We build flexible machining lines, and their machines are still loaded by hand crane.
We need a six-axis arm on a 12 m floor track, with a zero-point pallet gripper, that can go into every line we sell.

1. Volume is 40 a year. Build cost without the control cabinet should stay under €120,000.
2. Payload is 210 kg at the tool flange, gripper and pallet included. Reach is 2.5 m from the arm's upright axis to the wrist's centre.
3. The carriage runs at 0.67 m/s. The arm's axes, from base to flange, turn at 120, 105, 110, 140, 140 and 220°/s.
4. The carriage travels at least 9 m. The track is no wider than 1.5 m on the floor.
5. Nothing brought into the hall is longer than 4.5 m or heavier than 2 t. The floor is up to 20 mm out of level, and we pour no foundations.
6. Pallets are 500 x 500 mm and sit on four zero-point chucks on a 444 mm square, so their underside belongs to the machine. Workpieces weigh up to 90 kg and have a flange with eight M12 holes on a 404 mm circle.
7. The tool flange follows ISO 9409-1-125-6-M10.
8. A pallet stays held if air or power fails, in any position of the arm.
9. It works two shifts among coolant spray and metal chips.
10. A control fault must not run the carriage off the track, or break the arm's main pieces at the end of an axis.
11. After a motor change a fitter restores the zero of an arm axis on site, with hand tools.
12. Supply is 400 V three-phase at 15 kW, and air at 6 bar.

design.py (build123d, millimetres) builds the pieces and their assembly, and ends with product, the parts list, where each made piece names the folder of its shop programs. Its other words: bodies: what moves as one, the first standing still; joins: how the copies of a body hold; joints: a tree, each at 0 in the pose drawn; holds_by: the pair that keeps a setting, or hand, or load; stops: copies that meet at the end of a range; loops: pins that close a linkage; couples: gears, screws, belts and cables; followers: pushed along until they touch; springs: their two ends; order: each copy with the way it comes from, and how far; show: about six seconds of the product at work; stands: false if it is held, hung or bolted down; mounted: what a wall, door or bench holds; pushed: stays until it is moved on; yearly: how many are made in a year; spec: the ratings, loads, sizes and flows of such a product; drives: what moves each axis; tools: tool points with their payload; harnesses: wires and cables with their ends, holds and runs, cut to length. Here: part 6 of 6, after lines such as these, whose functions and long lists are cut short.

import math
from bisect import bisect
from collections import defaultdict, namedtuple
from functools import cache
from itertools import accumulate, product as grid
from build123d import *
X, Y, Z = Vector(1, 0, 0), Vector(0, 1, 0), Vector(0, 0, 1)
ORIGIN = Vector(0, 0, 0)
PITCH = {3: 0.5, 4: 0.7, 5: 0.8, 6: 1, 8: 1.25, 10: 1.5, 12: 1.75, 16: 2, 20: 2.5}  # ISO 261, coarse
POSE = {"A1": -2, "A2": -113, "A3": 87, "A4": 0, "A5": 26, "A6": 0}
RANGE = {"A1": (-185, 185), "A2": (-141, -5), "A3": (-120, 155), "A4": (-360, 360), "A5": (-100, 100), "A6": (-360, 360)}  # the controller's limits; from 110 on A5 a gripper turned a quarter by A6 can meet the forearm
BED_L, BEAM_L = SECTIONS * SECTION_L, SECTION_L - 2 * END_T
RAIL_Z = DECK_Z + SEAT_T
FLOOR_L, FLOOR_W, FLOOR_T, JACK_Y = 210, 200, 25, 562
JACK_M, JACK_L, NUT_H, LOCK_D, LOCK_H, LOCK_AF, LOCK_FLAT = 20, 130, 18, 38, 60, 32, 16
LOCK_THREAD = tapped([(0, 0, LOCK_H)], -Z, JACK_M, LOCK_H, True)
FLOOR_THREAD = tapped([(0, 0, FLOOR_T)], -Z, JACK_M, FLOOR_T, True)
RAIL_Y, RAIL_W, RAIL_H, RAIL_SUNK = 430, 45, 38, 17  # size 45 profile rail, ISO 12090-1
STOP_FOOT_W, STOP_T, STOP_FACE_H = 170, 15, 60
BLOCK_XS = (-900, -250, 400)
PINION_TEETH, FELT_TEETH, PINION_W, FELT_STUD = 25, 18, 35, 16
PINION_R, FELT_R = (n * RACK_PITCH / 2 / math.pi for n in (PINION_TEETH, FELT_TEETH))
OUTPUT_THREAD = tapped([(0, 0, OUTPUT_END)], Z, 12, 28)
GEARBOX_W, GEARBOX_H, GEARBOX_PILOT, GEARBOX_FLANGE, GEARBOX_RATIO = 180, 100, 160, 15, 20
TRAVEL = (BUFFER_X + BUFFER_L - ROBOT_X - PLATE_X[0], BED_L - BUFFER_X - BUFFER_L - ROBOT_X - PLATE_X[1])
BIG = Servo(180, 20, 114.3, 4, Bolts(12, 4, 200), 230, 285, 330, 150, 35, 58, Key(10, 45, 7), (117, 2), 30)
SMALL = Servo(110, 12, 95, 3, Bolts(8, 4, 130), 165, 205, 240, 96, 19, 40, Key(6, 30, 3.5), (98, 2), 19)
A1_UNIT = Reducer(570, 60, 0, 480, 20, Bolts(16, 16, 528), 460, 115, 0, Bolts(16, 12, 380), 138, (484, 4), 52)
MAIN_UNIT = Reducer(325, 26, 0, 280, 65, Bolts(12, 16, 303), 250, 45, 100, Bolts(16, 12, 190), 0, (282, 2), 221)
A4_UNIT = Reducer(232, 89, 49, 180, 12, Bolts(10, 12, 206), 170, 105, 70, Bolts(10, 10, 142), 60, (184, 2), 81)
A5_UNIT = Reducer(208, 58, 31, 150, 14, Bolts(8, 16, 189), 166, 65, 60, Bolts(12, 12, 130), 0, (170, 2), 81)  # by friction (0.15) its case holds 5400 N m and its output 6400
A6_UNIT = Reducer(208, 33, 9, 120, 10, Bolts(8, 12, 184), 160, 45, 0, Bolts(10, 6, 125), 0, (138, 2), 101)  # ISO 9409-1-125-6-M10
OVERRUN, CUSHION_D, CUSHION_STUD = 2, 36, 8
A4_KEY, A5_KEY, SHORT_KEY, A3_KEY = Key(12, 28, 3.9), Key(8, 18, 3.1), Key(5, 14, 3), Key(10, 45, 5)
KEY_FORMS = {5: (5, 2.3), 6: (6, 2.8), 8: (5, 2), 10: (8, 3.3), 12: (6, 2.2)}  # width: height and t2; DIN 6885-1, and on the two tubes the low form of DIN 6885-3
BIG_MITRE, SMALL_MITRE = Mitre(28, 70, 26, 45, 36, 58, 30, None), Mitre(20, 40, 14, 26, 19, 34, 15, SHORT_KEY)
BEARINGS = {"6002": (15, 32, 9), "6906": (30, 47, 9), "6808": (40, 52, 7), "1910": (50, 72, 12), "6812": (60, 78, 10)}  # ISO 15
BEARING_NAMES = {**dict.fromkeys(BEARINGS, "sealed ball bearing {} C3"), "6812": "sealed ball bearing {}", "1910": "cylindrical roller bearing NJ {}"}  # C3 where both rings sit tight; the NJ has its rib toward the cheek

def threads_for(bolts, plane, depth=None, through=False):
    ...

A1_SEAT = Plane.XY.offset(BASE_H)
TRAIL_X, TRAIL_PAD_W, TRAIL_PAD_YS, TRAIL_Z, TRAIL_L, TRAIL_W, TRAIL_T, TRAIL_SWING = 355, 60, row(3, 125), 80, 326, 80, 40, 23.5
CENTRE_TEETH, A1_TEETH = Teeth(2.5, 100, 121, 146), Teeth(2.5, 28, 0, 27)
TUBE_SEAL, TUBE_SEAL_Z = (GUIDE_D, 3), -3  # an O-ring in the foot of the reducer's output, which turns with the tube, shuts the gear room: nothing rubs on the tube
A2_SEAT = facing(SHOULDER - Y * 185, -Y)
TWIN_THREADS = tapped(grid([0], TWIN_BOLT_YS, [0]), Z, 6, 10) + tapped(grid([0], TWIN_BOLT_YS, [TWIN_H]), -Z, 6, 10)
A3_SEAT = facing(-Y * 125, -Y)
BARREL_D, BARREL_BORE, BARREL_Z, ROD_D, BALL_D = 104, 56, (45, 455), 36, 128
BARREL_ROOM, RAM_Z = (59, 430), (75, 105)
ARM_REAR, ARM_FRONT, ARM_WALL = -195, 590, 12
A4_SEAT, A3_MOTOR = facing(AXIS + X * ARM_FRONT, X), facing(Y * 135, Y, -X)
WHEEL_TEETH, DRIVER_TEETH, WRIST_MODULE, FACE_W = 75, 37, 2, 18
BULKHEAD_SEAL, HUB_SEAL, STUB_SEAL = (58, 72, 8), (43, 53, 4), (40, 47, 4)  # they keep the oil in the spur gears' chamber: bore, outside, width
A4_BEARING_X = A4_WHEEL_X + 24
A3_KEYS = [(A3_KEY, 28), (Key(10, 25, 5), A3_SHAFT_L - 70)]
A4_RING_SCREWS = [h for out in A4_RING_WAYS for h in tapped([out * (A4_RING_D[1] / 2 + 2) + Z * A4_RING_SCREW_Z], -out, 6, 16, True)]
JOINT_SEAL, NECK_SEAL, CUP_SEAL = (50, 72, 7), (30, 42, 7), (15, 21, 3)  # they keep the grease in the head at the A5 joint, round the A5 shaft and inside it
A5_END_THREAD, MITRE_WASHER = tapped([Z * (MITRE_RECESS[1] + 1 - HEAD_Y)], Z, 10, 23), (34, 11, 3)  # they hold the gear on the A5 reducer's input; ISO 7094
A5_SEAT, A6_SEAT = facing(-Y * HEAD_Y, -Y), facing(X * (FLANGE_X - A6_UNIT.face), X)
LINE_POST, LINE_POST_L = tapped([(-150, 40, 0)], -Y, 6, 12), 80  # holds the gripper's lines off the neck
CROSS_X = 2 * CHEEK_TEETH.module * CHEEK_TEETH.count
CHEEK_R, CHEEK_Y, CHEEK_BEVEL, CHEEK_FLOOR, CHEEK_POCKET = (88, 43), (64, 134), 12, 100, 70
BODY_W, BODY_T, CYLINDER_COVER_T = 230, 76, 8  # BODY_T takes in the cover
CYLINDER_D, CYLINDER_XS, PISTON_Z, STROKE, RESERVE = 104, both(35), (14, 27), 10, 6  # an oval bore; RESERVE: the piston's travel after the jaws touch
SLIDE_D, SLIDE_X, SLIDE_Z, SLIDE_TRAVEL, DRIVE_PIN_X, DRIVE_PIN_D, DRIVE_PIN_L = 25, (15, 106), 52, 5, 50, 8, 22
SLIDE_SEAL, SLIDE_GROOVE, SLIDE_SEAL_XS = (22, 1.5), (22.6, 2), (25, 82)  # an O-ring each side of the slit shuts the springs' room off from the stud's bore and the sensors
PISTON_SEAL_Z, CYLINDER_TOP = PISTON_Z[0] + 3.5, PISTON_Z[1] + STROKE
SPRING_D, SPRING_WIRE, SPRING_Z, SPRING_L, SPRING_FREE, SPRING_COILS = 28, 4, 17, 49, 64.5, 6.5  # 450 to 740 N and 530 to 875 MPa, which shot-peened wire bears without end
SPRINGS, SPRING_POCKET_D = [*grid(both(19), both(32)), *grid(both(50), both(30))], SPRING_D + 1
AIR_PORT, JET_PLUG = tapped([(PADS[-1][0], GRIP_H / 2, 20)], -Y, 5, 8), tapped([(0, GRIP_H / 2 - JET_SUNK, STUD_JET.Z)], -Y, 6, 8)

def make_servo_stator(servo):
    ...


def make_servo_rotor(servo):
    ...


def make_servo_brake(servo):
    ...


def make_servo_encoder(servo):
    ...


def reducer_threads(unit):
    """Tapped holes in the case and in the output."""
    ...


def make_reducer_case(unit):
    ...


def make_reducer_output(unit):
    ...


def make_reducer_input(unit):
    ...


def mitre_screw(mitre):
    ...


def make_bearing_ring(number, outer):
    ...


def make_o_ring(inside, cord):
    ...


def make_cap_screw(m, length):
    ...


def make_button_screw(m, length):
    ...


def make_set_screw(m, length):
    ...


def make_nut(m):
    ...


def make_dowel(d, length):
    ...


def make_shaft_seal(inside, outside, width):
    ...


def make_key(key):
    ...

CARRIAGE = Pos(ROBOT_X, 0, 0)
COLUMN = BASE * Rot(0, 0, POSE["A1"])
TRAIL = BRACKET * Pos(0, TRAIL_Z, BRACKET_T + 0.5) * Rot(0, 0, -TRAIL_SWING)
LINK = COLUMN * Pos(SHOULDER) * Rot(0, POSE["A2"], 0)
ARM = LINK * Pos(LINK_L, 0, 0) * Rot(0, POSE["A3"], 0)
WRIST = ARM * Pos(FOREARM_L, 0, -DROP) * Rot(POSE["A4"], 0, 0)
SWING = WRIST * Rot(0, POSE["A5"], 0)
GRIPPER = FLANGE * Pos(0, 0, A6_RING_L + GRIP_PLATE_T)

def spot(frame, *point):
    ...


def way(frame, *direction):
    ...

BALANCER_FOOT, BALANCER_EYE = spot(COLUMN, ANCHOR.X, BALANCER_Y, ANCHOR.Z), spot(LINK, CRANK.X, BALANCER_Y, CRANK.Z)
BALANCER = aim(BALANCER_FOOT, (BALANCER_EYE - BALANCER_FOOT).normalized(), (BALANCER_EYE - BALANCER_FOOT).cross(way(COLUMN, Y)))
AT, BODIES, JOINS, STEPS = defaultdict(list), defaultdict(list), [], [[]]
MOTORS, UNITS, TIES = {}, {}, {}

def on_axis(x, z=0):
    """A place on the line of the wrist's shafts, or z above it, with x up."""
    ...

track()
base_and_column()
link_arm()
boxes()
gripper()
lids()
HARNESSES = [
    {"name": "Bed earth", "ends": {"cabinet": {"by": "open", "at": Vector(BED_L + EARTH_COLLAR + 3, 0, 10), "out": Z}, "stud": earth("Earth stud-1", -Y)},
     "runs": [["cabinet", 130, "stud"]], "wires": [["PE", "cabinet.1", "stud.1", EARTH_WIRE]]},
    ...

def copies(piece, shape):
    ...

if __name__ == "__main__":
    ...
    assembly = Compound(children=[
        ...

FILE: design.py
        *copies("A6 reducer output", make_reducer_output(A6_UNIT)),  # A6 reducer output
        *copies("Large servo brake", make_servo_brake(BIG)),  # Large servo brake
        *copies("Large servo encoder", make_servo_encoder(BIG)),  # Large servo encoder
        *copies("Large servo rotor", make_servo_rotor(BIG)),  # Large servo rotor
        *copies("Large servo stator", make_servo_stator(BIG)),  # Large servo stator
        *copies("Main reducer case", make_reducer_case(MAIN_UNIT)),  # Main reducer case
        *copies("Main reducer input", make_reducer_input(MAIN_UNIT)),  # Main reducer input
        *copies("Main reducer output", make_reducer_output(MAIN_UNIT)),  # Main reducer output
        *copies("Small servo brake", make_servo_brake(SMALL)),  # Small servo brake
        *copies("Small servo encoder", make_servo_encoder(SMALL)),  # Small servo encoder
        *copies("Small servo rotor", make_servo_rotor(SMALL)),  # Small servo rotor

        *copies("Small servo stator", make_servo_stator(SMALL)),  # Small servo stator
        *copies("Bearing 6002 inner", make_bearing_ring("6002", outer=False)),  # Bearing 6002 inner
        *copies("Bearing 6002 outer", make_bearing_ring("6002", outer=True)),  # Bearing 6002 outer
        *copies("Bearing 6808 inner", make_bearing_ring("6808", outer=False)),  # Bearing 6808 inner
        *copies("Bearing 6808 outer", make_bearing_ring("6808", outer=True)),  # Bearing 6808 outer
        *copies("Bearing 6812 inner", make_bearing_ring("6812", outer=False)),  # Bearing 6812 inner
        *copies("Bearing 6812 outer", make_bearing_ring("6812", outer=True)),  # Bearing 6812 outer
        *copies("Bearing 6906 inner", make_bearing_ring("6906", outer=False)),  # Bearing 6906 inner
        *copies("Bearing 6906 outer", make_bearing_ring("6906", outer=True)),  # Bearing 6906 outer
        *copies("Bearing 1910 inner", make_bearing_ring("1910", outer=False)),  # Bearing 1910 inner
        *copies("Bearing 1910 outer", make_bearing_ring("1910", outer=True)),  # Bearing 1910 outer
        *copies("Button screw M4x12", make_button_screw(4, 12)),  # Button screw M4x12
        *copies("Button screw M5x10", make_button_screw(5, 10)),  # Button screw M5x10
        *copies("Button screw M5x12", make_button_screw(5, 12)),  # Button screw M5x12
        *copies("Button screw M5x16", make_button_screw(5, 16)),  # Button screw M5x16
        *copies("Button screw M6x12", make_button_screw(6, 12)),  # Button screw M6x12
        *copies("Button screw M6x25", make_button_screw(6, 25)),  # Button screw M6x25
        *copies("Dowel 8x20", make_dowel(8, 20)),  # Dowel 8x20
        *copies("Dowel 8x28", make_dowel(8, 28)),  # Dowel 8x28
        *copies("Dowel 10x50", make_dowel(10, 50)),  # Dowel 10x50
        *copies("Dowel 12x30", make_dowel(12, 30)),  # Dowel 12x30
        *copies("Dowel 16x40", make_dowel(16, 40)),  # Dowel 16x40
        *copies("Key 5x14", make_key(SHORT_KEY)),  # Key 5x14
        *copies("Key 8x18", make_key(A5_KEY)),  # Key 8x18
        *copies("Key 10x25", make_key(A3_KEYS[1][0])),  # Key 10x25
        *copies("Key 10x45", make_key(A3_KEYS[0][0])),  # Key 10x45
        *copies("Key 12x28", make_key(A4_KEY)),  # Key 12x28
        *copies("Nut M5", make_nut(5)),  # Nut M5
        *copies("Nut M8", make_nut(8)),  # Nut M8
        *copies("Nut M16", make_nut(16)),  # Nut M16
        *copies("Nut M20", make_nut(20)),  # Nut M20
        *copies("O-ring 22x1.5", make_o_ring(*SLIDE_SEAL)),  # O-ring 22x1.5
        *copies("O-ring 98x2", make_o_ring(98, 2)),  # O-ring 98x2
        *copies("O-ring 117x2", make_o_ring(117, 2)),  # O-ring 117x2
        *copies("O-ring 120x3", make_o_ring(*TUBE_SEAL)),  # O-ring 120x3
        *copies("O-ring 138x2", make_o_ring(138, 2)),  # O-ring 138x2
        *copies("O-ring 170x2", make_o_ring(170, 2)),  # O-ring 170x2
        *copies("O-ring 184x2", make_o_ring(184, 2)),  # O-ring 184x2
        *copies("O-ring 282x2", make_o_ring(282, 2)),  # O-ring 282x2
        *copies("O-ring 484x4", make_o_ring(484, 4)),  # O-ring 484x4
        *copies("Screw M3x12", make_cap_screw(3, 12)),  # Screw M3x12
        *copies("Screw M3x20", make_cap_screw(3, 20)),  # Screw M3x20
        *copies("Screw M5x45", make_cap_screw(5, 45)),  # Screw M5x45
        *copies("Screw M5x50", make_cap_screw(5, 50)),  # Screw M5x50
        *copies("Screw M6x16", make_cap_screw(6, 16)),  # Screw M6x16
        *copies("Screw M6x20", make_cap_screw(6, 20)),  # Screw M6x20
        *copies("Screw M6x30", make_cap_screw(6, 30)),  # Screw M6x30
        *copies("Screw M8x16", make_cap_screw(8, 16)),  # Screw M8x16
        *copies("Screw M8x20", make_cap_screw(8, 20)),  # Screw M8x20
        *copies("Screw M8x25", make_cap_screw(8, 25)),  # Screw M8x25
        *copies("Screw M8x40", make_cap_screw(8, 40)),  # Screw M8x40
        *copies("Screw M8x65", make_cap_screw(8, 65)),  # Screw M8x65
        *copies("Screw M8x70", make_cap_screw(8, 70)),  # Screw M8x70
        *copies("Screw M10x25", make_cap_screw(10, 25)),  # Screw M10x25
        *copies("Screw M10x40", make_cap_screw(10, 40)),  # Screw M10x40
        *copies("Screw M10x45", make_cap_screw(10, 45)),  # Screw M10x45
        *copies("Screw M10x60", make_cap_screw(10, 60)),  # Screw M10x60
        *copies("Screw M10x80", make_cap_screw(10, 80)),  # Screw M10x80
        *copies("Screw M12x30", make_cap_screw(12, 30)),  # Screw M12x30
        *copies("Screw M12x35", make_cap_screw(12, 35)),  # Screw M12x35
        *copies("Screw M12x40", make_cap_screw(12, 40)),  # Screw M12x40
        *copies("Screw M12x45", make_cap_screw(12, 45)),  # Screw M12x45
        *copies("Screw M12x60", make_cap_screw(12, 60)),  # Screw M12x60
        *copies("Screw M12x70", make_cap_screw(12, 70)),  # Screw M12x70
        *copies("Screw M16x50", make_cap_screw(16, 50)),  # Screw M16x50
        *copies("Screw M16x60", make_cap_screw(16, 60)),  # Screw M16x60
        *copies("Screw M16x65", make_cap_screw(16, 65)),  # Screw M16x65
        *copies("Screw M16x80", make_cap_screw(16, 80)),  # Screw M16x80
        *copies("Screw M16x110", make_cap_screw(16, 110)),  # Screw M16x110
        *copies("Screw M16x160", make_cap_screw(16, 160)),  # Screw M16x160
        *copies("Screw M20x55", make_cap_screw(20, 55)),  # Screw M20x55
        *copies("Screw M20x70", make_cap_screw(20, 70)),  # Screw M20x70
        *copies("Screw M20x100", make_cap_screw(20, 100)),  # Screw M20x100
        *copies("Screw plug M10x10", make_set_screw(10, 10)),  # Screw plug M10x10
        *copies("Screw plug M6x6", make_set_screw(6, 6)),  # Screw plug M6x6
        *copies("Set screw M5x5", make_set_screw(5, 5)),  # Set screw M5x5
        *copies("Set screw M6x8", make_set_screw(6, 8)),  # Set screw M6x8
        *copies("Shaft seal 15x21x3", make_shaft_seal(*CUP_SEAL)),  # Shaft seal 15x21x3
        *copies("Shaft seal 30x42x7", make_shaft_seal(*NECK_SEAL)),  # Shaft seal 30x42x7
        *copies("Shaft seal 40x47x4", make_shaft_seal(*STUB_SEAL)),  # Shaft seal 40x47x4
        *copies("Shaft seal 43x53x4", make_shaft_seal(*HUB_SEAL)),  # Shaft seal 43x53x4
        *copies("Shaft seal 50x72x7", make_shaft_seal(*JOINT_SEAL)),  # Shaft seal 50x72x7
        *copies("Shaft seal 58x72x8", make_shaft_seal(*BULKHEAD_SEAL)),  # Shaft seal 58x72x8
    ])

# ---------------------------------------------------------------- the product

def made(folder, material, finish, **more):
    return {"folder": folder, "material": material, "finish": finish, **more}


def bought(name, finish, material="steel", grams=None, threads=(), **more):
    return {"bought": name, "finish": finish, "material": material, **({"grams": grams} if grams else {}), **({"threads": list(threads)} if threads else {}), **more}


def inside(holes):
    return [{"male": False, "d": h.d, "pitch": PITCH[h.d], "from": h.at, "to": h.at + h.along * h.depth} for h in holes]


def thread(d, start, end, male=True, pitch=None):
    return [{"male": male, "d": d, "pitch": pitch or PITCH[d], "from": Z * start, "to": Z * end}]


def hinge(name, on, moves, frame, axis=Z, at=ORIGIN):
    limits = {"range": [end - POSE[name] for end in RANGE[name]]} if name in RANGE else {}
    return {"name": name, "type": "hinge", "on": on, "moves": moves, "at": spot(frame, at), "axis": way(frame, axis), **limits}


def slide(name, on, moves, frame, axis, limits, at=ORIGIN, **more):
    return {"name": name, "type": "slide", "on": on, "moves": moves, "at": spot(frame, at), "axis": way(frame, axis), "range": limits, **more}


def geared(follows, drive, ratio, follower, driver, unit=False):
    return {"follows": follows, "drive": drive, "ratio": ratio, "between": [follower, driver], **({"unit": True} if unit else {})}


def drive(axis, rated, peak, speed, **more):
    return {"joint": axis, "by": [MOTORS[axis]["stator"], MOTORS[axis]["rotor"]], "rated": rated, "peak": peak, "speed": speed, "brake": True, **more}


S235, DC01, C45, CRMO, CASE, IRON = "mild steel S235", "steel DC01", "steel C45", "alloy steel 42CrMo4", "case-hardening steel 16MnCr5", "ductile iron"
SHAFTING = "hardened shaft steel"
A356, A6061, A5052, A7075 = "aluminium A356", "aluminium 6061-T6", "aluminium 5052-H32", "aluminium 7075-T6"
YELLOW, ORANGE, BLUE, MAGENTA, WHITE, BLACK = (f"{colour} paint" for colour in ("#ffd900", "#ff9410", "#0c2f8c", "#a5129b", "#f4f4f2", "#1c1c1e"))
BED_GREY, DECK_GREY, DARK_GREY, BROWN, RISER_GREY = (f"{colour} paint" for colour in ("#746d6e", "#b5a4a0", "#46474a", "#6a5644", "#aaa298"))
NYLON = ("black plastic", "PA6-GF30")
# Wound for 1.5 and 1.3 N m an ampere, they induce 367 V at A3's 4050 rpm and 300 V at A4's 3830.
SERVO_NAMES = {BIG: "AC servo motor 180 mm 400 V 4500 rpm, 30 Nm and 20 A at standstill, 5 kW at 3000 rpm, with 24 V brake and absolute encoder",
               SMALL: "AC servo motor 110 mm 400 V 4500 rpm, 11 Nm and 8.5 A at standstill, 2.5 kW at 3000 rpm, with 24 V brake and absolute encoder"}
RACK_SET, GUIDE = "helical rack and pinion set, module 4, with felt lubrication wheel", "profile rail guide, size 45"
GEARBOX, COUNTERBALANCE = "planetary gearbox 180 mm 20:1", "hydropneumatic counterbalance cylinder 56/36 with spherical eyes and two nitrogen accumulators of 0.75 l, 125 bar"
CHAIN = "energy chain 200 x 42, bend radius 100, 11.5 m, with end brackets"
A4_FEED, A6_FEED = "through-bore rotary feed-through 170 mm, 1 air way and a 5-way slip ring", "flange rotary feed-through ISO 9409-1-125, 1 air way and a 5-way slip ring"
PIECES = {
    "Floor plate": made("floor_plate", S235, BROWN, threads=inside(FLOOR_THREAD)),
    "Jack stud": {"bought": f"ROD M{JACK_M}x{JACK_L}"},
    "Lock nut": made("lock_nut", C45, MAGENTA, threads=inside(LOCK_THREAD)),
    "Cross member": made("cross_member", S235, BED_GREY),
    "Sole": made("sole", S235, BED_GREY),
    "Side beam": made("side_beam", S235, BED_GREY),
    "Rail seat": made("rail_seat", S235, BED_GREY),
    "Rack seat": made("rack_seat", S235, BED_GREY),
    "Rib": made("rib", S235, BED_GREY),
    "End rib": made("end_rib", S235, BED_GREY),
    "Foot shelf": made("foot_shelf", S235, BED_GREY),
    "Foot back": made("foot_back", S235, BED_GREY),
    "Gusset": made("gusset", S235, BED_GREY),
    "Deck bearer": made("deck_bearer", S235, BED_GREY),
    "Chain trough": made("chain_trough", S235, DARK_GREY),
    "Stop bearer": made("stop_bearer", S235, DECK_GREY),
    "End bearer": made("end_bearer", S235, BED_GREY),
    "End deck": made("end_deck", S235, DECK_GREY),
    "End plate": made("end_plate", S235, BED_GREY),
    "Feed plate": made("feed_plate", S235, BED_GREY),
    "Splice plate": made("splice_plate", S235, BED_GREY),
    "Left deck": made("left_deck", S235, DECK_GREY),
    "Deck": made("deck", S235, DECK_GREY),
    "Right deck": made("right_deck", S235, DECK_GREY),
    "Rail cover": made("rail_cover", S235, ORANGE),
    "Guide rail": bought(GUIDE, "steel", grams=41600),
    "End rail": bought(GUIDE, "steel", grams=20800),
    "Guide block": bought("flanged runner block, size 45, with end seals", "steel", grams=2800),
    "Rack": bought(RACK_SET, "steel"),
    "Left end rack": bought(RACK_SET, "steel"),
    "Right end rack": bought(RACK_SET, "steel"),
    "Track pinion": bought(RACK_SET, "steel"),
    "Felt wheel": bought(RACK_SET, "#b8322a felt", "felt"),
    "Felt axle": bought(RACK_SET, "steel", threads=thread(10, 0, FELT_STUD)),
    "Energy chain": bought(CHAIN, *NYLON, grams=34000),
    "Chain bracket": bought(CHAIN, *NYLON),
    "Stop block": made("stop_block", S235, WHITE),
    "Stop foot": made("stop_foot", S235, BLACK),
    "Stop face": made("stop_face", S235, BLACK),
    "Stop gusset": made("gusset", S235, BLACK),
    "Buffer": bought("solid polyurethane buffer 55 x 50, 240 J in 20 mm, with M10 stud", "#e6e61e plastic", "TPU", 180, thread(10, 0, 1 - STOP_T)),
    "Limit cam": made("limit_cam", S235, "zinc steel"),
    "Carriage plate": made("carriage_plate", S235, BLUE),
    "Tow pad": made("tow_pad", S235, BLUE),
    "Riser top": made("riser_top", S235, RISER_GREY),
    "Riser post": made("riser_post", S235, RISER_GREY),
    "Riser side": made("riser_side", S235, RISER_GREY),
    "Riser end": made("riser_end", S235, RISER_GREY),
    "Gearbox plate": made("gearbox_plate", S235, "zinc steel"),
    "Gearbox case": bought(GEARBOX, "steel", grams=17000, threads=inside(threads_for(BIG.bolts, Plane.XY.offset(GEARBOX_H), 22))),
    "Gearbox output": bought(GEARBOX, "steel", grams=6000, threads=inside(OUTPUT_THREAD)),
    "Pinion washer": made("pinion_washer", S235, "zinc steel"),
    "Washer M12": {"bought": "ISO7089 M12"},
    "Washer M5": bought("large washer ISO 7094 M5, 5.5 x 18 x 2", "steel"),
    "Washer M10": bought("large washer ISO 7094 M10, 11 x 34 x 3", "steel"),
    "Grommet": bought("ribbed push-in grommet for a hole of 70", "black rubber", "rubber NBR"),
    "Earth stud": bought("earth stud M6 with serrated collar and lock nut", "brass", "brass", threads=thread(6, 0, -10)),
    "Gearbox input": bought(GEARBOX, "steel", grams=1000),
    "Lubricator": bought("automatic lubricator 24 V 20 W, 4 litres, on its base", "#77787a paint", "aluminium", 7000),
    "Oil distributor": bought("progressive oil distributor with seven push-in outlets for 4 mm hose", "zinc steel", grams=400),
    "Oil elbow": bought("push-in swivel elbow M6 for 4 mm hose", "nickel", "brass", threads=thread(6, 0, -6)),
    "Overtravel switch": bought("inductive proximity switch 40 x 40, 24 V, flush, range 15 mm", "black plastic", "PBT-GF30", 150),
    "Tie mount": bought("cable tie mount with M6 stud", *NYLON, threads=thread(6, 0, -6)),
    "Base frame": made("base_frame", IRON, DARK_GREY),
    "Trailing stop": made("trailing_stop", C45, DARK_GREY),
    "Stop pivot": made("stop_pivot", C45, "blackened steel"),
    "Stop dog": made("stop_dog", C45, YELLOW),
    "Stop bracket": made("stop_bracket", S235, DARK_GREY),
    "Stop abutment": made("stop_abutment", S235, DARK_GREY),
    "Buffer block": made("buffer_block", C45, YELLOW),
    "Shear dowel": bought("hardened dowel pin ISO 8734 A 20 m6 x 60", "steel", "bearing steel 100Cr6"),
    "A1 buffer": bought("crash buffer 36 x 80, steel crumple tube with a polyurethane cap, 7.3 kJ at 140 kN, with M6 stud", "#e6e61e paint", grams=300, threads=thread(6, 0, -CUSHION_STUD)),
    "Axis buffer": bought("crash buffer 36 x 66, steel crumple tube with a polyurethane cap, 5.6 kJ at 140 kN, with M6 stud", "#e6e61e paint", grams=250, threads=thread(6, 0, -CUSHION_STUD)),
    "Base clamp": bought("two-way cable clamp on a foot, with a hinged lid", *NYLON),
    "Box shell": made("box_shell", A5052, "#b4b4ba paint"),
    "Box side": made("box_side", A5052, "#dcd6e6 paint"),
    "Inlet side": made("inlet_side", A5052, "#dcd6e6 paint"),
    "Box panel": made("box_panel", A5052, "#8e908c paint"),
    "Media outlet": bought("media outlet plate with capped couplings", "#8c90a6 paint", "aluminium", 1100),
    "Motor inlet": bought("heavy-duty bulkhead coupler, 36 poles, 500 V 25 A", "zinc", "zinc", 450, thread(60, 0, -12, pitch=1.5)),
    "Data inlet": bought("M23 bulkhead coupler, 12 poles", "nickel", "brass", 90, thread(25, 0, -12, pitch=1.5)),
    "Control inlet": bought("M12 bulkhead coupler, 8 poles", "nickel", "brass", 30, thread(16, 0, -12, pitch=1.5)),
    "Air inlet": bought("push-in bulkhead union for 8 mm hose", "nickel", "brass", 30, thread(16, 0, -12, pitch=1.5)),
    "Lock ring M60": bought("lock nut M60 x 1.5", "nickel", "brass", threads=thread(60, 0, -6, False, 1.5)),
    "Lock ring M25": bought("lock nut M25 x 1.5", "nickel", "brass", threads=thread(25, 0, -6, False, 1.5)),
    "Lock ring M16": bought("lock nut M16 x 1.5", "nickel", "brass", threads=thread(16, 0, -6, False, 1.5)),
    "Encoder board": made("encoder_board", "FR4", "green plastic"),
    "Board spacer": bought("spacer sleeve 6 x 3.2 x 8", "nickel", "brass"),
    "Back-up cell": bought("lithium cell ER34615, 3.6 V 19 Ah, in a closed holder with a lead", "black plastic", "ABS", 130),
    "Column": made("column", IRON, YELLOW),
    "A1 pinion": made("a1_pinion", CASE, "steel"),
    "Cable tube": made("cable_tube", S235, "zinc steel"),
    "Tube mouth": bought("push-in insulating bushing with a rounded lip, for a tube of 114 bore", "black plastic", "PA6"),
    "Cable crown": made("cable_crown", "acetal (POM)", "black plastic"),
    "Crown cap": made("crown_cap", "acetal (POM)", "black plastic"),
    "Tail stay": made("tail_stay", S235, YELLOW),
    "Side stay": made("side_stay", S235, BLACK),
    "Twin holder": bought("twin conduit holder 42 and 54, ribbed, with hinged lids and brass inserts", *NYLON, threads=inside(TWIN_THREADS)),
    "Balancer pin": made("balancer_pin", CRMO, "steel"),
    "Balancer cylinder": bought(COUNTERBALANCE, "#55504f paint", grams=33000),
    "Balancer rod": bought(COUNTERBALANCE, "chrome", grams=6000),
    "Circlip 40": bought("circlip DIN 471 40 x 1.75", "blackened steel", "spring steel", flexible=True),
    "Circlip 15": bought("circlip DIN 471 15 x 1", "blackened steel", "spring steel", flexible=True),
    "Link arm": made("link_arm", IRON, YELLOW),
    "Hub cap": made("hub_cap", S235, YELLOW),
    "Ring holder": bought("conduit holder 42, ribbed, with a hinged lid", *NYLON),
    "Ball holder": bought("conduit holder 54 with ball sleeve", "#55504f plastic", "PA6-GF30"),
    "Guard tube": made("guard_tube", A6061, "#66605f paint"),
    "Arm": made("arm", A356, YELLOW),
    "Motor plate": made("motor_plate", A6061, YELLOW),
    "A3 shaft": made("a3_shaft", CRMO, "steel"),
    "A3 coupling": made("a3_coupling", CRMO, "steel"),
    "A4 pinion": made("a4_pinion", CASE, "steel"),
    "A5 pinion": made("a5_pinion", CASE, "steel"),
    "A4 wheel": made("a4_wheel", CASE, "steel"),
    "Bearing retainer": made("bearing_retainer", S235, "steel"),
    "Snap ring 60": bought("snap ring for shafts SW 60 x 1.5", "blackened steel", "spring steel", flexible=True),
    "A5 wheel": made("a5_wheel", CASE, "steel"),
    "A6 coupling": made("a6_coupling", CRMO, "steel"),
    "A4 shaft": made("a4_shaft", CRMO, "steel"),
    "A5 shaft": made("a5_shaft", CRMO, "steel"),
    "A6 shaft": made("a6_shaft", SHAFTING, "steel"),
    "Needle cup": bought("drawn-cup needle bearing TA 1512, 15 x 22 x 12", "steel"),
    "Steady bearing": bought("sealed ball bearing 6702 (15 x 21 x 4)", "steel"),
    "Thrust bearing": bought("needle thrust bearing AXK 1528 with two washers AS 1528", "steel"),
    "Setting ring": made("setting_ring", C45, "steel"),
    "Hose plate": made("hose_plate", S235, YELLOW),
    "Conduit fitting 42": bought("hinged conduit flange 42, ribbed", *NYLON),
    "Conduit fitting 54": bought("hinged conduit flange 54, ribbed", *NYLON),
    "Interface plate": made("interface_plate", S235, WHITE),
    "Gland 31": bought("push-in conduit gland 31", *NYLON),
    "Gland 15": bought("push-in cable gland 15", *NYLON),
    "Elbow box floor": made("elbow_box_floor", A5052, "aluminium"),
    "Elbow box front": made("elbow_box_front", "acetal (POM)", "black plastic"),
    "Spare coupling": bought("push-in bulkhead air coupling 16 with a dust cap", *NYLON),
    "Elbow box hood": made("elbow_box_hood", "ABS", "#70706c plastic"),
    "Valve unit": bought("3/2 solenoid valve 24 V 2 W with pressure switch and sensor hub", "grey plastic", "aluminium", 1600),
    "A4 feed-through stator": bought(A4_FEED, BLACK, "aluminium", 1500),
    "A4 feed-through rotor": bought(A4_FEED, BLACK, "aluminium", 1200, inside(A4_RING_SCREWS)),
    "Wrist housing": made("wrist_housing", IRON, YELLOW),
    "Line post": bought("hexagon stand-off M6 x 80, male and female", "zinc steel", threads=thread(6, 0, -10) + thread(6, LINE_POST_L, LINE_POST_L - 10, False)),
    "Sealing cap": bought("rubber-coated sealing cap 52 x 8", YELLOW),
    "Large mitre gear": bought("case-hardened and ground mitre gear, module 2.5, 28 teeth, bore finished to order", "steel", threads=inside(mitre_screw(BIG_MITRE))),
    "Small mitre gear": bought("case-hardened and ground mitre gear, module 2, 20 teeth, finished bore", "steel", threads=inside(mitre_screw(SMALL_MITRE))),
    "Swing frame": made("swing_frame", A356, YELLOW),
    "Side plate": made("side_plate", A7075, YELLOW),
    "Side cover": made("side_cover", A5052, YELLOW),
    "Cheek lid": made("cheek_lid", A5052, YELLOW),
    "Bearing sleeve": made("bearing_sleeve", CRMO, "steel"),
    "Cross shaft": made("cross_shaft", CRMO, "steel"),
    "Cheek gear": made("cheek_gear", CASE, "steel"),
    "Idler": made("idler", CASE, "steel"),
    "Idler pin": made("idler_pin", CRMO, "steel"),
    "A6 feed-through stator": bought(A6_FEED, BLACK, "aluminium", 800),
    "A6 feed-through rotor": bought(A6_FEED, "blackened steel", grams=3200),
    "Gripper plate": made("gripper_plate", C45, "#6b665a steel"),
    "Coupling body": made("coupling_body", A7075, "#6b665a aluminium"),
    "End block": made("end_block", A7075, "#6b665a aluminium"),
    "Cylinder cover": made("cylinder_cover", A7075, "aluminium"),
    "Piston": made("piston", CRMO, "steel"),
    "Piston seal": bought("moulded oval sealing ring, cord 2, for a bore of 174 by 104", "black rubber", "rubber NBR"),
    "Cover seal": bought("moulded oval sealing ring, cord 2, for a groove of 198 by 128", "black rubber", "rubber NBR"),
    "Nozzle": bought("orifice screw M5, bore 0.8", "brass", "brass", threads=thread(5, 0, -5)),
    "Breather": bought("breather M10 with a water-tight membrane, IP67", "nickel", "brass", threads=thread(10, 0, -7)),
    "Clamping slide": made("clamping_slide", CASE, "steel"),
    "Cam roller": bought("hardened inner ring IR 8 x 12 x 12", "steel", "bearing steel 100Cr6"),
    "Drive pin": bought("hardened dowel pin ISO 8734 A 8 m6 x 22", "steel", "bearing steel 100Cr6"),
    "Clamp spring": made("clamp_spring", "spring steel", "steel"),
    "Taper ring": made("taper_ring", CRMO, "steel"),
    "Pad": made("pad", CRMO, "steel"),
    "Bush": made("bush", CRMO, "steel"),
    "Flat-sided pin": bought("hardened and ground flat-sided dowel pin 16 x 40, press-fit shank", "steel"),
    "Diamond pin": bought("hardened and ground diamond locating pin 8 x 28, press-fit shank", "steel"),
    "Mastering bush": bought("hardened bush DIN 179 A 6 x 10", "steel"),
    "Slide sensor": bought("inductive sensor, smooth 8 mm barrel, 24 V, range 2 mm", "nickel", "brass", 20),
    "Pallet sensor": bought("inductive sensor 8 x 8 for all metals, 24 V, range 1.5 mm, with lead", "nickel", "brass", 15),
    "Air fitting": bought("push-in fitting M5 for 6 mm hose", "nickel", "brass", threads=thread(5, 0, -5)),
    "Oil fitting": bought("push-in fitting M10 for 4 mm hose", "nickel", "brass", threads=thread(10, 0, -10)),
    "Pallet": made("pallet", A6061, "#232526 aluminium"),
    "Pull stud": made("pull_stud", CASE, "steel"),
    "Pallet stud": made("pallet_stud", CASE, "steel"),
    "Fixture ring": made("fixture_ring", A5052, "#232526 aluminium"),
    "Workpiece": bought("customer's turned housing", "chrome", "aluminium", prop=True),
}
for size, kind, grams in ((BIG, "Large", (14500, 5500, 3200, 800)), (SMALL, "Small", (4900, 1700, 1100, 400))):
    for part, g, finish in zip(("stator", "rotor", "brake", "encoder"), grams, ("#55514e paint", "steel", "#55514e paint", "#2b2b2b paint")):
        PIECES[f"{kind} servo {part}"] = bought(SERVO_NAMES[size], finish, grams=g)
for unit, kind, name, grams, finish in (
        (A1_UNIT, "A1", "hollow cycloidal reducer 4900 Nm with main bearings and centre gear", (44000, 98000, 8000), DARK_GREY),
        (MAIN_UNIT, "Main", "cycloidal reducer 5000 Nm 221:1 with main bearings and motor flange", (34000, 19000, 1000), YELLOW),
        (A4_UNIT, "A4", "hollow cycloidal reducer 1400 Nm 81:1 with main bearings", (9500, 11000, 800), YELLOW),
        (A5_UNIT, "A5", "cycloidal wrist reducer 1400 Nm 81:1 with main bearings and output seal", (6000, 8800, 220), YELLOW),
        (A6_UNIT, "A6", "cycloidal flange reducer 800 Nm 101:1 with main bearings and output seal", (3800, 5600, 100), YELLOW)):
    for part, g, look, holes in zip(("case", "output", "input"), grams, (finish, "blackened steel" if unit is A6_UNIT else finish, "steel"), (*reducer_threads(unit), A5_END_THREAD * (unit is A5_UNIT))):
        PIECES[f"{kind} reducer {part}"] = bought(name, look, grams=g, threads=inside(holes))
for name in AT:
    kind, _, size = name.rpartition(" ")
    if standard := {"Screw": "ISO4762", "Button screw": "ISO7380", "Set screw": "ISO4026", "Screw plug": "ISO4026", "Nut": "ISO4032", "Dowel": "ISO2338", "O-ring": "ORING"}.get(kind):
        PIECES[name] = {"bought": f"{standard} {size}", **({"material": "rubber NBR"} if kind == "O-ring" else {})}
    elif kind == "Shaft seal":
        PIECES[name] = bought(f"radial shaft seal {size}", "black rubber", "rubber FKM")
    elif kind == "Key":
        width, length = map(int, size.split("x"))
        PIECES[name] = bought(f"parallel key DIN 6885 A {width} x {KEY_FORMS[width][0]} x {length}", "steel")
    elif kind.startswith("Bearing") and size in ("inner", "outer"):
        PIECES[name] = bought((BEARING_NAMES[kind[-4:]] + " ({} x {} x {})").format(kind[-4:], *BEARINGS[kind[-4:]]), "steel")

SPUR = WHEEL_TEETH / DRIVER_TEETH
product = {
    "name": "Six-axis arm on a floor track",
    "yearly": 40,
    "pieces": PIECES,
    "bodies": dict(BODIES),
    "joins": JOINS,
    "joints": [
        slide("track", "bed", "carriage", CARRIAGE, X, TRAVEL, (BLOCK_XS[1], RAIL_Y, RAIL_Z + RAIL_H / 2)),
        hinge("A1", "carriage", "column", COLUMN, Z, A1_SEAT.origin + Z * 30),
        hinge("A2", "column", "link arm", COLUMN, Y, A2_SEAT.origin - Y * 14),
        hinge("A3", "link arm", "arm", ARM, Y, A3_SEAT.origin - Y * 14),
        hinge("A4", "arm", "wrist", ARM, X, A4_SEAT.origin + X * 45),
        hinge("A5", "wrist", "swing frame", WRIST, Y),
        hinge("A6", "swing frame", "gripper", SWING, X, A6_SEAT.origin + X * 18),
        *[hinge(f"{axis} rotor", motor["body"], f"{axis} rotor", motor["at"]) for axis, motor in MOTORS.items()],
        hinge("track pinion", "carriage", "track pinion", AT["Gearbox output"][0]),
        hinge("felt wheel", "carriage", "felt wheel", AT["Felt wheel"][0]),
        hinge("A1 centre gear", "column", "A1 centre gear", COLUMN, Z, A1_SEAT.origin + Z * 70),
        hinge("A4 shaft", "arm", "A4 shaft", on_axis(A4_BEARING_X)),
        hinge("A5 shaft", "arm", "A5 shaft", on_axis(ARM_REAR)),
        hinge("A5 input", "wrist", "A5 input", WRIST, Y, A5_SEAT.origin),
        hinge("first cross shaft", "swing frame", "first cross shaft", SWING, Y, (0, CHEEK_Y[0], 0)),
        hinge("idler", "swing frame", "idler", AT["Idler"][0]),
        hinge("second cross shaft", "swing frame", "second cross shaft", SWING, Y, (CROSS_X, CHEEK_Y[0], 0)),
        hinge("A6 input", "swing frame", "A6 input", SWING, X, A6_SEAT.origin),
        {**hinge("trailing stop", "carriage", "trailing stop", TRAIL, at=Z * TRAIL_T / 2), "range": [0, 2 * TRAIL_SWING], "holds_by": "load"},
        {**hinge("balancer", "column", "balancer", BALANCER, -Y), "range": [-24.3, 8.1]},
        slide("balancer rod", "balancer", "balancer rod", BALANCER, Z, [end - z for end, z in zip(BARREL_ROOM, RAM_Z)], Z * BARREL_Z[1]),
        slide("release", "gripper", "piston", GRIPPER, Z, (0, STROKE), Z * PISTON_SEAL_Z),
        slide("left slide", "gripper", "left slide", GRIPPER, X, (0, SLIDE_TRAVEL), (DRIVE_PIN_X, 0, SLIDE_Z)),
        slide("right slide", "gripper", "right slide", GRIPPER, -X, (0, SLIDE_TRAVEL), (-DRIVE_PIN_X, 0, SLIDE_Z)),
        slide("pallet", "gripper", "pallet", GRIPPER, Z, (0, 60), Z * BODY_T, comes_out=True, after={"release": STROKE, "left slide": SLIDE_TRAVEL, "right slide": SLIDE_TRAVEL}),
    ],
    "stops": [{"joint": "track", "at": end, "between": ["Carriage plate-1", buffer]} for end, buffer in zip(TRAVEL, ("Buffer-1", "Buffer-3"))]
    + [{"joint": "trailing stop", "at": end, "between": ["Trailing stop-1", f"A1 buffer-{k}"]} for k, end in enumerate((0, 2 * TRAIL_SWING), 1)]
    + [{"joint": "release", "at": 0, "between": ["Clamping slide-1", "Pull stud-1"]},  # with no pallet the piston goes on by RESERVE, to the cover
       {"joint": "release", "at": STROKE, "between": ["Piston-1", "Coupling body-1"]}],
    "loops": [{"between": ["balancer rod", "link arm"], "at": BALANCER_EYE, "axis": way(LINK, Y)}],
    "followers": [{"joint": joint, "between": [f"Cam roller-{k}", "Piston-1"], "pushed": True} for k, joint in enumerate(("left slide", "right slide"), 1)]
    + [{"joint": "trailing stop", "between": ["Trailing stop-1", "Column-1"], "pushed": True}],
    # the A5 and A6 motors also turn with A4, and the A6 motor with A5; each couple names its main driver only
    "couples": [
        geared("track pinion", "track", math.degrees(1 / PINION_R), "Track pinion-1", "Rack-4", True),
        geared("felt wheel", "track", math.degrees(1 / FELT_R), "Felt wheel-1", "Rack-4", True),
        geared("track rotor", "track pinion", GEARBOX_RATIO, "Gearbox input-1", "Gearbox output-1", True),
        geared("A1 centre gear", "A1", A1_UNIT.ratio, UNITS["A1"]["input"], UNITS["A1"]["output"], True),
        geared("A1 rotor", "A1 centre gear", -CENTRE_TEETH.count / A1_TEETH.count, "A1 pinion-1", UNITS["A1"]["input"]),
        geared("A2 rotor", "A2", MAIN_UNIT.ratio, UNITS["A2"]["input"], UNITS["A2"]["output"], True),
        geared("A3 rotor", "A3", -MAIN_UNIT.ratio, UNITS["A3"]["input"], UNITS["A3"]["output"], True),
        geared("A4 shaft", "A4", A4_UNIT.ratio, UNITS["A4"]["input"], UNITS["A4"]["output"], True),
        geared("A4 rotor", "A4 shaft", SPUR, "A4 pinion-1", "A4 wheel-1"),
        geared("A5 input", "A5", A5_UNIT.ratio, UNITS["A5"]["input"], UNITS["A5"]["output"], True),
        geared("A5 shaft", "A5 input", -1, "Large mitre gear-1", "Large mitre gear-2"),
        geared("A5 rotor", "A5 shaft", SPUR, "A5 pinion-1", "A5 wheel-1"),
        geared("A6 input", "A6", A6_UNIT.ratio, UNITS["A6"]["input"], UNITS["A6"]["output"], True),
        geared("second cross shaft", "A6 input", -1, "Small mitre gear-3", "Small mitre gear-4"),
        geared("idler", "second cross shaft", -1, "Idler-1", "Cheek gear-2"),
        geared("first cross shaft", "idler", -1, "Cheek gear-1", "Idler-1"),
        geared("A6 rotor", "first cross shaft", -1, "Small mitre gear-1", "Small mitre gear-2"),
    ],
    "springs": [{"copy": f"Clamp spring-{k + 1}", "from": ["piston", spot(GRIPPER, x, y, SPRING_Z)], "to": ["gripper", spot(GRIPPER, x, y, SPRING_Z + SPRING_L)]} for k, (x, y) in enumerate(SPRINGS)],
    "drives": [drive("track", 9000, 18000, 670), drive("A1", 4400, 11000, 120), drive("A2", 5000, 12250, 105), drive("A3", 5000, 12250, 110),
               drive("A4", 1360, 3400, 140), drive("A5", 1360, 3400, 140, **{"with": "A4"}), drive("A6", 735, 1900, 220, **{"with": "A5"}),
               {"joint": "release", "by": ["Coupling body-1", "Piston-1"], "rated": 8300, "peak": 8300, "speed": 30}],  # 6 bar on the piston, less what the nozzles cost
    "tools": [{"on": "Gripper plate-1", "at": GRIPPER.position, "payload_kg": 210}],
    "harnesses": HARNESSES,
    "order": STEPS[0],
    "show": [{"move": {"track": 5200, "A1": -88}, "seconds": 2.5}, {"move": {"A2": 58, "A3": -6, "A5": -52}, "seconds": 1.2},
             {"move": {"A2": 20, "A3": 6, "A5": -26}, "seconds": 1}, {"move": {"A4": 50, "A6": 70}, "seconds": 1}, {"move": {"A4": 0, "A6": 0}, "seconds": 0.8},
             {"move": {"track": 0, "A1": 0, "A2": 0, "A3": 0, "A5": 0}, "seconds": 2.5}],
    "stands": False,
    "mounted": [f"Floor plate-{k + 1}" for k in range(len(AT["Floor plate"]))],
    # an estimate: bed 300 kg a metre, carriage 420, riser 250, arm 1090, and hoses, boxes, gripper and pallet
    "spec": {"grams": 5600000, "size": [BED_L, 2 * JACK_Y + FLOOR_W, None], "volts": 400, "watts": 15000,
             "flows": [{"of": "air", "bar": 6, "in": spot(GRIPPER, AIR_PORT[0].at + Y * 14), "out": spot(GRIPPER, 0, 0, PISTON_Z[0] - RESERVE / 2), "open": {"release": STROKE}, "bore": 2}]},
}
